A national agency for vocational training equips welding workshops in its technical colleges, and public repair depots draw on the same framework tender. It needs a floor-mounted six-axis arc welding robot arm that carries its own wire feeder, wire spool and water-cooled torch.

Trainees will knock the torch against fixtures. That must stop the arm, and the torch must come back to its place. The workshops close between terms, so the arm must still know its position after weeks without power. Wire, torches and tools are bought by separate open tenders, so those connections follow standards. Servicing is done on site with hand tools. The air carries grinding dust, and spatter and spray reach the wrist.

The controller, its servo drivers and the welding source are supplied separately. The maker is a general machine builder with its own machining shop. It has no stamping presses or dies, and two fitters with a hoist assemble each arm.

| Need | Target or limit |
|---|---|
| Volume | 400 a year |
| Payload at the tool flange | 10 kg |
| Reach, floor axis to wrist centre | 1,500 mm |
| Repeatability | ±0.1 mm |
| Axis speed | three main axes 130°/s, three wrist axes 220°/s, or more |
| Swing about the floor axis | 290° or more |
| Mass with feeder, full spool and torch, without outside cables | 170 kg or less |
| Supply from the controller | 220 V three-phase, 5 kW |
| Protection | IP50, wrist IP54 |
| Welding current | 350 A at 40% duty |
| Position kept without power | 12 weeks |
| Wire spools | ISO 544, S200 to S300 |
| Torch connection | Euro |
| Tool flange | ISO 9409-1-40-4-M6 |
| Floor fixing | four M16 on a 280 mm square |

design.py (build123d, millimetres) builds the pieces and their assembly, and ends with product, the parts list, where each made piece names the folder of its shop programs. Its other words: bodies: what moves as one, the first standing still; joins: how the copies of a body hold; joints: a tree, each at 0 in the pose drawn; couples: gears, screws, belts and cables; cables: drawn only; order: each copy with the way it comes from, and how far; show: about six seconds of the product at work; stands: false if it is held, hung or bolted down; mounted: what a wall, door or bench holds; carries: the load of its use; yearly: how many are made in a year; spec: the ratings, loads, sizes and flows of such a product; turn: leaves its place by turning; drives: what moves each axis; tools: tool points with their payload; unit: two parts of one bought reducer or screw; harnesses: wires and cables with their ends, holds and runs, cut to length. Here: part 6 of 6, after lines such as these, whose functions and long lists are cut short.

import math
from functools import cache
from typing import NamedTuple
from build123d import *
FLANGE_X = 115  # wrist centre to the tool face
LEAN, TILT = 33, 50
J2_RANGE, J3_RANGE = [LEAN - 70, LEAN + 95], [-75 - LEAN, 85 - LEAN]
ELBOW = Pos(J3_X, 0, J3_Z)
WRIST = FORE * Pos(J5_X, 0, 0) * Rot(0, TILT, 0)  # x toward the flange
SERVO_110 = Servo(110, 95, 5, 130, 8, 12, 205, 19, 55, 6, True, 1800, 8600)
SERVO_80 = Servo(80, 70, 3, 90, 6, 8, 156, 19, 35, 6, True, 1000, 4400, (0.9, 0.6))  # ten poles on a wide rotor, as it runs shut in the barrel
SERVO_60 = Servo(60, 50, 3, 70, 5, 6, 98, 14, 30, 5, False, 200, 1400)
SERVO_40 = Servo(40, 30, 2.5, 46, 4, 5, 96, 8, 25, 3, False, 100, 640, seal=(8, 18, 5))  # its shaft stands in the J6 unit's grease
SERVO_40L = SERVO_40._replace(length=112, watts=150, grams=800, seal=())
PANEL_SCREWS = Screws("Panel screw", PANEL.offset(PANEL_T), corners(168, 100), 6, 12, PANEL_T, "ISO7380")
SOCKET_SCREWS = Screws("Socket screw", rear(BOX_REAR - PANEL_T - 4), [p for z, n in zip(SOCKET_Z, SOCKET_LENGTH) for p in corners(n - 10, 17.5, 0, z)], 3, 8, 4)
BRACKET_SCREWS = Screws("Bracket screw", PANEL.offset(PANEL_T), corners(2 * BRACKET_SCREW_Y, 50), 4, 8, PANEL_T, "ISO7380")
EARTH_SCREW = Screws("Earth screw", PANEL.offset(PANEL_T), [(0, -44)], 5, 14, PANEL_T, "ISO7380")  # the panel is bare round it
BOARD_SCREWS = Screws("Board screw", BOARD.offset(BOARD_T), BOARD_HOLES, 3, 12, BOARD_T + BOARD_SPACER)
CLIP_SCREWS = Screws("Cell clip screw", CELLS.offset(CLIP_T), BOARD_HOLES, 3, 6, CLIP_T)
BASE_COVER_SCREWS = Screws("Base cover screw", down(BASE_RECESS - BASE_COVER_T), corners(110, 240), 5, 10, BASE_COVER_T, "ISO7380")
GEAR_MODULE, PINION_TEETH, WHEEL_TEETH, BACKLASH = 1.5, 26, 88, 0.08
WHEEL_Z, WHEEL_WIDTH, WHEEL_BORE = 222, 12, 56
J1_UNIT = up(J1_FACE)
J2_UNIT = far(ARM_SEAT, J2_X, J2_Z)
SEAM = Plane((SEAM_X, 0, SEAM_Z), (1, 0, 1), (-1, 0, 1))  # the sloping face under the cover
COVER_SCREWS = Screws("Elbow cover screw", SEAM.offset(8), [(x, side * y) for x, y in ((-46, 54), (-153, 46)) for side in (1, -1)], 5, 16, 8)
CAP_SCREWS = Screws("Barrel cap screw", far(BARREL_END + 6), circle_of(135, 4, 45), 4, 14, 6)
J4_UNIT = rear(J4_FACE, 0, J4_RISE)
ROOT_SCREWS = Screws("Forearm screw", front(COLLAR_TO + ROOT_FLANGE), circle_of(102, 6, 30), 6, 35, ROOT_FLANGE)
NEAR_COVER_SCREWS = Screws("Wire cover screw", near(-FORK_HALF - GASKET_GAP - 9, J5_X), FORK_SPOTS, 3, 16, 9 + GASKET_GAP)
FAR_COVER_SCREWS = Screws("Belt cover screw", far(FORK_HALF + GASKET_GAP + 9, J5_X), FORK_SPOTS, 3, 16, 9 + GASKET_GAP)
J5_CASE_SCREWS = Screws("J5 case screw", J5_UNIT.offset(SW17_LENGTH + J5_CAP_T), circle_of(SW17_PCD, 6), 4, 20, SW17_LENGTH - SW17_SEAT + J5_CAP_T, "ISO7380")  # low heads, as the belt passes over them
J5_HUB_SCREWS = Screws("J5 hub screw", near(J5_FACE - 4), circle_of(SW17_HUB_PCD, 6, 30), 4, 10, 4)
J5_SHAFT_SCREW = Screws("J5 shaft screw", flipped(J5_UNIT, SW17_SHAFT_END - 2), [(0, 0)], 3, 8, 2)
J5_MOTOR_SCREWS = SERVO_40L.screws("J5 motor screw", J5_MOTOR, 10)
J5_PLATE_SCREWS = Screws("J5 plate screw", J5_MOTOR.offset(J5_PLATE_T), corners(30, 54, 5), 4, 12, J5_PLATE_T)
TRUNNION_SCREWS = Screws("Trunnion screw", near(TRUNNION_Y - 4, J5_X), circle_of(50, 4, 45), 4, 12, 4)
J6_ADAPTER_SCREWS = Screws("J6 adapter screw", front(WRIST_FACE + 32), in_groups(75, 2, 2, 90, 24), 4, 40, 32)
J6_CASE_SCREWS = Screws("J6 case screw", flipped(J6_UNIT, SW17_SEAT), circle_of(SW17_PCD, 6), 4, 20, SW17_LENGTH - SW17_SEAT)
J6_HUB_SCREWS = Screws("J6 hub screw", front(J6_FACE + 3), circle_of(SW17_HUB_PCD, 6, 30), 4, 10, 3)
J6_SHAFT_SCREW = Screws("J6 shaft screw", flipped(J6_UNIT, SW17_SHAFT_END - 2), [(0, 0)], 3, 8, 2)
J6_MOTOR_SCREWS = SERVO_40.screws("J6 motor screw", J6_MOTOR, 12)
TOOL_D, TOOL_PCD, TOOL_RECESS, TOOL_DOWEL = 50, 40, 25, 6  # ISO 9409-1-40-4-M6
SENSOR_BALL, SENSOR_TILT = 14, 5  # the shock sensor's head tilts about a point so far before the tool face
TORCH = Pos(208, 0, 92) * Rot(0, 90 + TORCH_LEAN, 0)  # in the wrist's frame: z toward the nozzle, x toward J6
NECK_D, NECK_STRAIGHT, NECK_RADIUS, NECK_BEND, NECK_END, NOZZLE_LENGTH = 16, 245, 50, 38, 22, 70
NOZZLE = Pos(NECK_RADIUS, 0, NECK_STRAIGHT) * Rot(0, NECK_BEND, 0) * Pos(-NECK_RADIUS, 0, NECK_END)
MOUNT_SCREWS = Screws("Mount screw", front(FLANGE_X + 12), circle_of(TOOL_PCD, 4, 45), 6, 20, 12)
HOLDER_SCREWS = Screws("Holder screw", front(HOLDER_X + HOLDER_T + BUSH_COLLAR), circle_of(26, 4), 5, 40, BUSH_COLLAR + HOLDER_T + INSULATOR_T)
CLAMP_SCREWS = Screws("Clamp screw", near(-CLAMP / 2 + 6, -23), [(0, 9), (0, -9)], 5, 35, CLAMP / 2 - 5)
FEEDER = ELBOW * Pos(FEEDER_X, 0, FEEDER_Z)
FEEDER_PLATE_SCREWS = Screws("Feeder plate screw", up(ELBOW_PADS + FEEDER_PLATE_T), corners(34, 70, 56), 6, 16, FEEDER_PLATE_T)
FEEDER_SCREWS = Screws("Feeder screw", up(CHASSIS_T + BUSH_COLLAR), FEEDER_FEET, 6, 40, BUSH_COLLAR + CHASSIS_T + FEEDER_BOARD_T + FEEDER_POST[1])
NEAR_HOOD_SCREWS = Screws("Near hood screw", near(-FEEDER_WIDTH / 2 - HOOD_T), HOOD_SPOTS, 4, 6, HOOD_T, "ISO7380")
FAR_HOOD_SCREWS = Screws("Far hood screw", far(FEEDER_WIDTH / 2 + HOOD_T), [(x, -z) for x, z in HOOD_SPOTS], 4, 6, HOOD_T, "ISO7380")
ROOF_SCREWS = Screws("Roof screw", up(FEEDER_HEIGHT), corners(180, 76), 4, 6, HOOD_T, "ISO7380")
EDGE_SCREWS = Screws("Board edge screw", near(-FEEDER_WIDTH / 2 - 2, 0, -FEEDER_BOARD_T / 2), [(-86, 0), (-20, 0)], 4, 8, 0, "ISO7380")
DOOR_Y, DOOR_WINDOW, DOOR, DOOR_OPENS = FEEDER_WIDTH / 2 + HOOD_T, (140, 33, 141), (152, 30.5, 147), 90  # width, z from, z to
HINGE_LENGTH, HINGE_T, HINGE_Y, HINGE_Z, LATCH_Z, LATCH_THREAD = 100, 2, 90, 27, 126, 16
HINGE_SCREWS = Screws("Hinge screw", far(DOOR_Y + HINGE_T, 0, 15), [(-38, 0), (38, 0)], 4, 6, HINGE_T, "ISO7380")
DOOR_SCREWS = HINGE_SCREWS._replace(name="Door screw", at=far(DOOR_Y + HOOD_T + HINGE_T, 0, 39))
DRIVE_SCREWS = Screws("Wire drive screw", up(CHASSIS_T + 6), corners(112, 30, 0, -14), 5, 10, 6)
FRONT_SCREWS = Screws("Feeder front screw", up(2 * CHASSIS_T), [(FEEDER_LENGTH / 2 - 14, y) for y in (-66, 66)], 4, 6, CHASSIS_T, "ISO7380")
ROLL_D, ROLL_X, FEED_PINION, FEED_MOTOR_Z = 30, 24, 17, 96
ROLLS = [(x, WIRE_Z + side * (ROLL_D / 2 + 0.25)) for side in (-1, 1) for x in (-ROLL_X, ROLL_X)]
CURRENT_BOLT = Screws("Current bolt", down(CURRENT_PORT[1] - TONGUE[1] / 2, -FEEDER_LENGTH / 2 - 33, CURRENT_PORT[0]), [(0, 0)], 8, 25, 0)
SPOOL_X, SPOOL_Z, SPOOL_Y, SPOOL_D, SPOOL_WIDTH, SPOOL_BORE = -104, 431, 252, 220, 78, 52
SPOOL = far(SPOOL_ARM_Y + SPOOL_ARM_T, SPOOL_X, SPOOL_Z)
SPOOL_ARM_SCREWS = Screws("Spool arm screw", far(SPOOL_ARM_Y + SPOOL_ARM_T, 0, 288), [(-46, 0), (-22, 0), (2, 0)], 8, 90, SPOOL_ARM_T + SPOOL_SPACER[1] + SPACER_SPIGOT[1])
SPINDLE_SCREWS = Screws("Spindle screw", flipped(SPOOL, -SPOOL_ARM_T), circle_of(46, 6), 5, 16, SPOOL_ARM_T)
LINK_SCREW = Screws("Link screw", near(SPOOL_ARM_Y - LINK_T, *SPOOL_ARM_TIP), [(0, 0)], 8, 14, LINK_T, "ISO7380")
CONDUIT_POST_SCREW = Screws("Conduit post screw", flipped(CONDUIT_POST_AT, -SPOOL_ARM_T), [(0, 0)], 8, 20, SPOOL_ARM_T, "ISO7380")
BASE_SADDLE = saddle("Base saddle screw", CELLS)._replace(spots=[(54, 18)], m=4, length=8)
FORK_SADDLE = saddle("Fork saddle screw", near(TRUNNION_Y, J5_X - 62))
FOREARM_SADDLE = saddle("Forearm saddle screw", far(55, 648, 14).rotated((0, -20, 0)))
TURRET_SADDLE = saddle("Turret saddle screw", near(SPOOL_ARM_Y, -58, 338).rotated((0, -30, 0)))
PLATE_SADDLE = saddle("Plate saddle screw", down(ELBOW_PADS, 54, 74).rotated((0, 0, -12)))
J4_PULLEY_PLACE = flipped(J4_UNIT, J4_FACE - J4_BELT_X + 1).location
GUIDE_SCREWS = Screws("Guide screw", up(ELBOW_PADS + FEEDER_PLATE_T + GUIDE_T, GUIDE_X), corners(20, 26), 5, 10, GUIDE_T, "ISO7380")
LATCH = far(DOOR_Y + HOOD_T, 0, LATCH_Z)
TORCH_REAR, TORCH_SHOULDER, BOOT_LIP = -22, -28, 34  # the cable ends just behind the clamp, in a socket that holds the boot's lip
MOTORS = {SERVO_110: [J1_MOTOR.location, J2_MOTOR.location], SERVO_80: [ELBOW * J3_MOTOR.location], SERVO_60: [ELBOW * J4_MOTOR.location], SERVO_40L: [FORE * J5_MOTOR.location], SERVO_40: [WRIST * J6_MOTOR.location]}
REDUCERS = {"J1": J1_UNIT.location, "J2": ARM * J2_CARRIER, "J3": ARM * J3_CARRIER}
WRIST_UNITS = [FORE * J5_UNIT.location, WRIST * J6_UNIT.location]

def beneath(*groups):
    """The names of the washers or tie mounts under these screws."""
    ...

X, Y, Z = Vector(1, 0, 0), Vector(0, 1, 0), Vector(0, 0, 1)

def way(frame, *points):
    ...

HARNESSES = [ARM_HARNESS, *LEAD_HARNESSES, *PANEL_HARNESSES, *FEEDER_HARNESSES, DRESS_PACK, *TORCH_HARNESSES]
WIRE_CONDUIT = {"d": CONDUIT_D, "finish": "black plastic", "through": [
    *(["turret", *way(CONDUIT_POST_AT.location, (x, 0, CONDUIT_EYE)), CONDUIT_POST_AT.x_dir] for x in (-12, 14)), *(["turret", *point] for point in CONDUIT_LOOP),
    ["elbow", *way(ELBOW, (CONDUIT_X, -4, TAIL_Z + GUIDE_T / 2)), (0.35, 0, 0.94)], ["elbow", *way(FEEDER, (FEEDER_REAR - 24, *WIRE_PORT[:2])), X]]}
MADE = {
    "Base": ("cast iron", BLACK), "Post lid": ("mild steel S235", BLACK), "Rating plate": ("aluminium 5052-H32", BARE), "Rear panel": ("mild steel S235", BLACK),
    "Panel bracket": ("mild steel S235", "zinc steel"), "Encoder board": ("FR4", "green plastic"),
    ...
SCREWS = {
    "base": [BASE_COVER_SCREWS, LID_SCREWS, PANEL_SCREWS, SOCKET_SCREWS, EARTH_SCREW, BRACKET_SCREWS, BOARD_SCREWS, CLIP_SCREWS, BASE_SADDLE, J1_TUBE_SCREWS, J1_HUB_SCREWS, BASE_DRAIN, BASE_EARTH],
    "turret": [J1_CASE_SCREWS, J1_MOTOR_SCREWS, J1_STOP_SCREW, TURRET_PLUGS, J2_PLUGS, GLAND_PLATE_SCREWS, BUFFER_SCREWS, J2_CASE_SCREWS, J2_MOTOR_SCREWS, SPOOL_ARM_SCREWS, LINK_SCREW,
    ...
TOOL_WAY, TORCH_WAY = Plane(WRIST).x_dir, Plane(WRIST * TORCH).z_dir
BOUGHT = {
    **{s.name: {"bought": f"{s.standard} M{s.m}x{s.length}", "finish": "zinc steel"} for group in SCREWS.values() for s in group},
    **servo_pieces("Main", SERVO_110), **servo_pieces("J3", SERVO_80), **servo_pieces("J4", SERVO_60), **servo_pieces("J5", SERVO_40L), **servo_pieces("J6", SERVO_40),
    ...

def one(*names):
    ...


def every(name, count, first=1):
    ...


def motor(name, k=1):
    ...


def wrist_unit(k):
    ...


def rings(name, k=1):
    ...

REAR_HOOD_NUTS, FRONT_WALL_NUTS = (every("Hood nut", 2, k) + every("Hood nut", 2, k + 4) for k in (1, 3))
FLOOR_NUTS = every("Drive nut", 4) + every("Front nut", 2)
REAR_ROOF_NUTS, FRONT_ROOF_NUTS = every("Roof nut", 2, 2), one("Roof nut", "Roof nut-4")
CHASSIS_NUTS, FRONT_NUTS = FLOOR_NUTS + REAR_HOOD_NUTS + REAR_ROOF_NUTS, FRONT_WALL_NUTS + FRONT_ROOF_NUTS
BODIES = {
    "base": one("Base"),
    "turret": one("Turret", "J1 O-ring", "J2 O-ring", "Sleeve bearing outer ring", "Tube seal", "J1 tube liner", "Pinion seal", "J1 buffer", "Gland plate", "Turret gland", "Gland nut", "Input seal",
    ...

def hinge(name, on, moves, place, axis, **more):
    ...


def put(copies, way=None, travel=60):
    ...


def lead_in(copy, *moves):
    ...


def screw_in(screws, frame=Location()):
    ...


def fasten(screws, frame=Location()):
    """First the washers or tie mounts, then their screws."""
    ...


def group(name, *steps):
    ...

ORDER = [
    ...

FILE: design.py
    group("J5 unit", put(wrist_unit(1)[:3]), put(every("J5 hub dowel", 2), -Y, 20), put("Wrist wave generator", Y), put("@J5 input", Y), screw_in(J5_SHAFT_SCREW)),
    group("tool flange", put("Tool flange"), put("Dowel", TOOL_WAY)),
    group("trunnion", put("Trunnion"), put(rings("Trunnion"), Y)),
    group("J5 motor", put(motor("J5")), put("J5 motor plate", Y), screw_in(J5_MOTOR_SCREWS), put("J5 motor pulley", Y), put("Set screw-3", X, 20)),
    group("J6 drive", put(motor("J6") + one("J6 motor seal")), put("Wrist gasket", TOOL_WAY), put("J6 motor adapter", TOOL_WAY), screw_in(J6_MOTOR_SCREWS, WRIST)),
    group("forearm", put("Forearm"), *fasten(FORK_SADDLE), *fasten(FOREARM_SADDLE), put("Wrist body", TOOL_WAY, 120), put("@J5 unit", Y), screw_in(J5_CASE_SCREWS), screw_in(J5_HUB_SCREWS, WRIST),
          put("@J6 drive", TOOL_WAY, 130), screw_in(J6_ADAPTER_SCREWS, WRIST), put(wrist_unit(2), TOOL_WAY), screw_in(J6_SHAFT_SCREW, WRIST), screw_in(J6_CASE_SCREWS, WRIST),
          put("@trunnion", -Y), screw_in(TRUNNION_SCREWS),
          put("@J5 motor", Y, 130), {"put": ["J5 belt-1"], "in_place": "wound"}, screw_in(J5_PLATE_SCREWS),
          put("@tool flange", TOOL_WAY), screw_in(J6_HUB_SCREWS, WRIST)),
    put("@forearm", X), *(lead_in(screw, (ROOT_SCREWS.length + 1) * X, Vector(0, *spot)) for screw, spot in zip(ROOT_SCREWS.copies, ROOT_SCREWS.spots)),
    group("board bracket", put("Panel bracket"), put(every("Board spacer", 4), -Y), put("Encoder board", -Y), screw_in(BOARD_SCREWS)),
    group("cell bracket", put("Panel bracket-2"), put("Cell clip", Y), screw_in(CLIP_SCREWS), put(every("Backup cell", 2), X, 70), *fasten(BASE_SADDLE)),
    group("rear panel", put("Rear panel"), put(one("Motor socket", "Encoder socket"), -X), screw_in(SOCKET_SCREWS), screw_in(EARTH_SCREW), put("Earth nut", X), put("Earth nut-2", X),
          put("@board bracket", X), put("@cell bracket", X), screw_in(BRACKET_SCREWS)),
    put("@rear panel", -X, 120), screw_in(PANEL_SCREWS), put("Base cover", -Z, 20), screw_in(BASE_COVER_SCREWS),
    put("Barrel cap", Y), screw_in(CAP_SCREWS), put("Elbow cover", SEAM.z_dir, 100), screw_in(COVER_SCREWS),
    put("Fork gasket", -Y), put("Fork cover", -Y), screw_in(NEAR_COVER_SCREWS), put("Fork gasket-2", Y), put("Fork cover-2", Y), screw_in(FAR_COVER_SCREWS),
    group("torch holder", put("Torch holder"), put(every("Holder dowel", 2), -TOOL_WAY, 20)),
    put(one("Shock sensor case", "Shock sensor head"), TOOL_WAY), screw_in(MOUNT_SCREWS, WRIST),
    put("Torch insulator", TOOL_WAY), put("@torch holder", TOOL_WAY), put(every("Holder bush", 4), TOOL_WAY, 20), screw_in(HOLDER_SCREWS, WRIST),
    put(one("Torch body", "Torch boot"), -TORCH_WAY, 100), screw_in(CLAMP_SCREWS, WRIST * TORCH), put(one("Torch neck", "Torch nut", "Contact tip", "Gas nozzle"), TORCH_WAY),
    group("feeder plate", put("Feeder plate"), *fasten(PLATE_SADDLE)),
    put("@feeder plate", Z), screw_in(FEEDER_PLATE_SCREWS), put("Conduit guide", Z), screw_in(GUIDE_SCREWS), put(every("Feeder post", 4), Z), put("Insulating board", Z), screw_in(EDGE_SCREWS),
    group("feeder chassis", put("Feeder chassis"), put(FLOOR_NUTS, -Z), put(REAR_HOOD_NUTS[:2], Y, 20), put(REAR_HOOD_NUTS[2:], -Y, 20), put(REAR_ROOF_NUTS, -Z, 20)),
    group("feeder front", put("Feeder front"), put(FRONT_WALL_NUTS[:2], Y, 20), put(FRONT_WALL_NUTS[2:], -Y, 20), put(FRONT_ROOF_NUTS, -Z, 20)),
    put("@feeder chassis", Z), put(every("Feeder bush", 4), Z, 20), screw_in(FEEDER_SCREWS), put("@feeder front", Z), screw_in(FRONT_SCREWS), lead_in("Gas valve", 48 * X, -100 * Y), put("Fitting nut-6", -X),
    put(one("Wire drive", "Feed pinion") + every("Feed roll", 4), Z, 200), screw_in(DRIVE_SCREWS),
    put(one("Control socket", "Current socket", "Wire inlet") + every("Water inlet", 2), -X, 80), put(one("Torch socket") + every("Water coupling", 2), X, 80),
    *(lead_in(nut, along * X, across * Y) for nut, along, across in (("Control socket nut", 22, -80), ("Current socket nut", 33, -80), ("Torch socket nut", -44.5, 120), ("Fitting nut", -24, -80), ("Fitting nut-2", -24, -80),
                                                                    ("Fitting nut-3", 20, 130), ("Fitting nut-4", 20, 80), ("Fitting nut-5", 47, 120))),
    put("Bus bar", -Y, 110), lead_in("Bar nut", 10 * X, 120 * Z), lead_in("Bar nut-2", -21.5 * X, 120 * Y), put("Control plug", -X), put("Torch plug", X), screw_in(CURRENT_BOLT), put("Lug nut", Z, 20),
    group("door", put("Feeder door"), put(every("Hinge nut", 2, 3), -Y, 20), put("Latch case", Y), put("Latch nut", -Y), put("Latch knob", Y), put(one("Hinge leaf", "Hinge flap"), Y), screw_in(DOOR_SCREWS)),
    group("feeder hood", put("Feeder hood"), put(every("Hinge nut", 2), -Y, 20), put("@door", Y), screw_in(HINGE_SCREWS), put("Latch cam", -Y, 20)),
    put("@feeder hood", Z, 200), screw_in(NEAR_HOOD_SCREWS), screw_in(FAR_HOOD_SCREWS), screw_in(ROOF_SCREWS),
    group("spool arm", put("Spool arm"), put(one("Spool spindle", "Spool hub"), Y), screw_in(SPINDLE_SCREWS), put("Guide link", -Y), screw_in(LINK_SCREW), *fasten(TURRET_SADDLE),
          put("Conduit post", Y), screw_in(CONDUIT_POST_SCREW), put("Set screw-4", Y, 20)),
    put(every("Spool spacer", 3), Y), put("@spool arm", Y, 100), screw_in(SPOOL_ARM_SCREWS), put("Spool", Y, 120), put("Spool nut", Y),
]

SEAM_POSES = [(-19, 70, -56, 12, 0, -25), (-10, 64, -48, 6, -4, -13), (0, 62, -45, 0, -5, 0), (10, 64, -48, -6, -4, 13), (19, 70, -56, -12, 0, 25)]
CLEANING_POSE = (-150, 45, -30, 40, -25, -40)
FEED_STEP = 1080


def move(pose, seconds, fed=0):
    feed = {"wire feed": fed * FEED_STEP, "spool": round(fed * FEED_STEP * FEED_PINION / SPOOL_D)} if fed else {}
    return {"move": {**{f"J{k}": angle for k, angle in enumerate(pose, 1)}, **feed}, "seconds": seconds, **({"steady": True} if fed else {})}


SHOW = [move(SEAM_POSES[0], 1.1), *(move(pose, 0.6, k) for k, pose in enumerate(SEAM_POSES[1:], 1)), move((19, 45, -40, 0, 0, 0), 0.5), move(CLEANING_POSE, 1.6), move((0,) * 6, 1.4)]

product = {
    "name": "Six-axis arc welding robot, 10 kg, 1500 mm",
    "yearly": 400,
    "pieces": {**{name: {"folder": name.lower().replace(" ", "_"), "material": material, "finish": finish} for name, (material, finish) in MADE.items()}, **BOUGHT},
    "bodies": {name: copies + [c for s in SCREWS.get(name, []) for c in s.copies + beneath(s)] for name, copies in BODIES.items()},
    "joins": [
        *([rivet, "Base-1", "press"] for rivet in every("Rivet", 4)), ["Dowel-1", "Tool flange-1", "press"], ["Torch body-1", "Torch holder-1", "clamp"],
        *([f"Backup cell-{k}", "Cell clip-1", "clamp"] for k in (1, 2)),
        *([seal, "Turret-1", "press"] for seal in one("Tube seal", "Pinion seal", "Input seal", "J1 tube liner", "Grommet", "Grommet-2")), ["Input seal-2", "J3 motor adapter-1", "press"],
        ["Sleeve bearing inner ring-1", "J1 input gear-1", "press"], ["Trunnion bearing inner ring-1", "Trunnion-1", "press"],
        *([nut, "Feeder chassis-1", "press"] for nut in CHASSIS_NUTS), *([nut, "Feeder front-1", "press"] for nut in FRONT_NUTS),
        *([nut, "Feeder hood-1", "press"] for nut in every("Hinge nut", 2)), *([nut, "Feeder door-1", "press"] for nut in every("Hinge nut", 2, 3)),
        *([piece, "J5 shaft-1", "press"] for piece in ["J5 pulley-1", *every("Pulley bearing inner ring", 2)]),
        *([pin, "Wrist flexspline-1", "press"] for pin in every("J5 hub dowel", 2)), *([pin, "Torch holder-1", "press"] for pin in every("Holder dowel", 2)),
    ],
    # The controller keeps the ranges; stops stand just beyond both ends of J1, J2 and J3.
    "joints": [
        hinge("J1", "base", "turret", J1_UNIT.location, Z, range=[-165, 165]),
        hinge("J2", "turret", "lower arm", J2_UNIT.location, Y, range=J2_RANGE),
        hinge("J3", "lower arm", "elbow", REDUCERS["J3"], Y, range=J3_RANGE),
        hinge("J4", "elbow", "forearm", ELBOW * J4_UNIT.location, X, range=[-180, 180]),
        hinge("J5", "forearm", "wrist", WRIST, Y, range=[-115 - TILT, 115 - TILT]),
        hinge("J6", "wrist", "flange", WRIST_UNITS[1], TOOL_WAY, range=[-360, 360]),
        hinge("J1 input", "turret", "J1 input", Pos(0, 0, WHEEL_Z), Z), hinge("J1 rotor", "turret", "J1 rotor", MOTORS[SERVO_110][0], Z),
        hinge("J2 rotor", "turret", "J2 rotor", MOTORS[SERVO_110][1], Y), hinge("J3 rotor", "elbow", "J3 rotor", MOTORS[SERVO_80][0], Y),
        hinge("J4 input", "elbow", "J4 input", ELBOW * J4_PULLEY_PLACE, X), hinge("J4 rotor", "elbow", "J4 rotor", MOTORS[SERVO_60][0], X),
        hinge("J5 input", "forearm", "J5 input", WRIST_UNITS[0], Y), hinge("J5 rotor", "forearm", "J5 rotor", MOTORS[SERVO_40L][0], Y),
        hinge("J6 rotor", "wrist", "J6 rotor", MOTORS[SERVO_40][0], TOOL_WAY),
        hinge("spool", "turret", "spool", SPOOL.location, Y, holds_by=one("Spool hub", "Spool spindle")),
        hinge("shock", "flange", "torch", WRIST * Pos(FLANGE_X + SENSOR_BALL, 0, 0), TOOL_WAY, holds_by=one("Shock sensor head", "Shock sensor case"))
        | {"type": "ball", "range": {"tilt": [-SENSOR_TILT, SENSOR_TILT], "lean": [-SENSOR_TILT, SENSOR_TILT], "turn": [-SENSOR_TILT, SENSOR_TILT]}},
        hinge("door", "elbow", "door", FEEDER * Pos(0, HINGE_Y, HINGE_Z), -X, range=[0, DOOR_OPENS], after={"latch": 90}, holds_by=one("Latch cam", "Feeder hood")),
        hinge("latch", "door", "latch", FEEDER * LATCH.location, Y, holds_by=one("Latch knob", "Latch case")),
        hinge("wire feed", "elbow", "wire feed", FEEDER * Pos(0, 0, ROLLS[0][1]), -Y),
        *(hinge(f"roll {k + 1}", "elbow", f"roll {k + 1}", FEEDER * Pos(x, 0, z), Y) for k, (x, z) in enumerate(ROLLS)),
    ],
    "couples": [
        {"follows": "J1 input", "drive": "J1", "ratio": -32.54, "between": one("J1 input gear", "J1 carrier"), "unit": True},
        {"follows": "J1 rotor", "drive": "J1 input", "ratio": -WHEEL_TEETH / PINION_TEETH, "between": one("Pinion", "Centre wheel")},
        {"follows": "J2 rotor", "drive": "J2", "ratio": 121, "between": one("J2 input gear", "J2 crankshaft"), "unit": True},
        {"follows": "J3 rotor", "drive": "J3", "ratio": -81, "between": one("J3 input gear", "J3 crankshaft"), "unit": True},
        {"follows": "J4 input", "drive": "J4", "ratio": 51, "between": one("J4 wave generator", "J4 circular spline"), "unit": True},
        {"follows": "J4 rotor", "drive": "J4 input", "between": one("J4 motor pulley", "J4 pulley"), "belt": "J4 belt-1"},
        {"follows": "J5 input", "drive": "J5", "ratio": -50, "between": one("Wrist wave generator", "Wrist flexspline"), "unit": True},
        {"follows": "J5 rotor", "drive": "J5 input", "between": one("J5 motor pulley", "J5 pulley"), "belt": "J5 belt-1"},
        {"follows": "J6 rotor", "drive": "J6", "ratio": -50, "between": one("Wrist wave generator-2", "Wrist flexspline-2"), "unit": True},
        *({"follows": f"roll {k}", "drive": "wire feed", "ratio": FEED_PINION / ROLL_D, "between": [f"Feed roll-{k}", "Feed pinion-1"], "unit": True} for k in (1, 2)),
        *({"follows": f"roll {k + 2}", "drive": f"roll {k}", "ratio": -1, "between": [f"Feed roll-{k + 2}", f"Feed roll-{k}"], "unit": True} for k in (1, 2)),
    ],

    # rated: the motor's torque x ratio x efficiency (0.8 cycloidal, 0.7 strain wave), or the reducer's rating if that is less; peak likewise, at threefold overload
    "drives": [
        {"joint": "J1", "by": one("Main motor stator", "Main motor rotor"), "rated": 360, "peak": 900, "speed": 163, "brake": True},
        {"joint": "J2", "by": one("Main motor stator-2", "Main motor rotor-2"), "rated": 550, "peak": 1500, "speed": 148, "brake": True},
        {"joint": "J3", "by": one("J3 motor stator", "J3 motor rotor"), "rated": 206, "peak": 612, "speed": 223, "brake": True},
        {"joint": "J4", "by": one("J4 motor stator", "J4 motor rotor"), "rated": 32, "peak": 96, "speed": 250, "brake": True},
        {"joint": "J5", "by": one("J5 motor stator", "J5 motor rotor"), "rated": 21, "peak": 44, "speed": 270, "brake": True},
        {"joint": "J6", "by": one("J6 motor stator", "J6 motor rotor"), "rated": 11, "peak": 33, "speed": 337, "brake": True},
        {"joint": "wire feed", "by": one("Wire drive", "Feed pinion"), "rated": 1.4, "peak": 3, "speed": 2400},
    ],
    "tools": [{"on": "Tool flange-1", "at": (WRIST * Pos(FLANGE_X, 0, 0)).position, "payload_kg": 10}],
    "carries": [{"on": ["Tool flange-1"], "newtons": 98}],
    "harnesses": HARNESSES,
    "cables": [WIRE_CONDUIT],
    "order": ORDER,
    "show": SHOW,
    "stands": False,
    "mounted": ["Base-1"],
    "spec": {"grams": 152000,  # 130 kg bare, and an estimated 22 kg of feeder, spool and torch without their cables
             "volts": 220, "watts": 5000, "ip": 50, "mates": [["Tool flange-1", f"PCD {TOOL_PCD}"]],
             "flows": [{"of": "argon", "bar": 0.1, "in": way(WRIST * TORCH, (0, 0, TORCH_REAR + 3))[0], "out": way(WRIST * TORCH * NOZZLE, (5, 0, NOZZLE_LENGTH - 3))[0]}]},
}
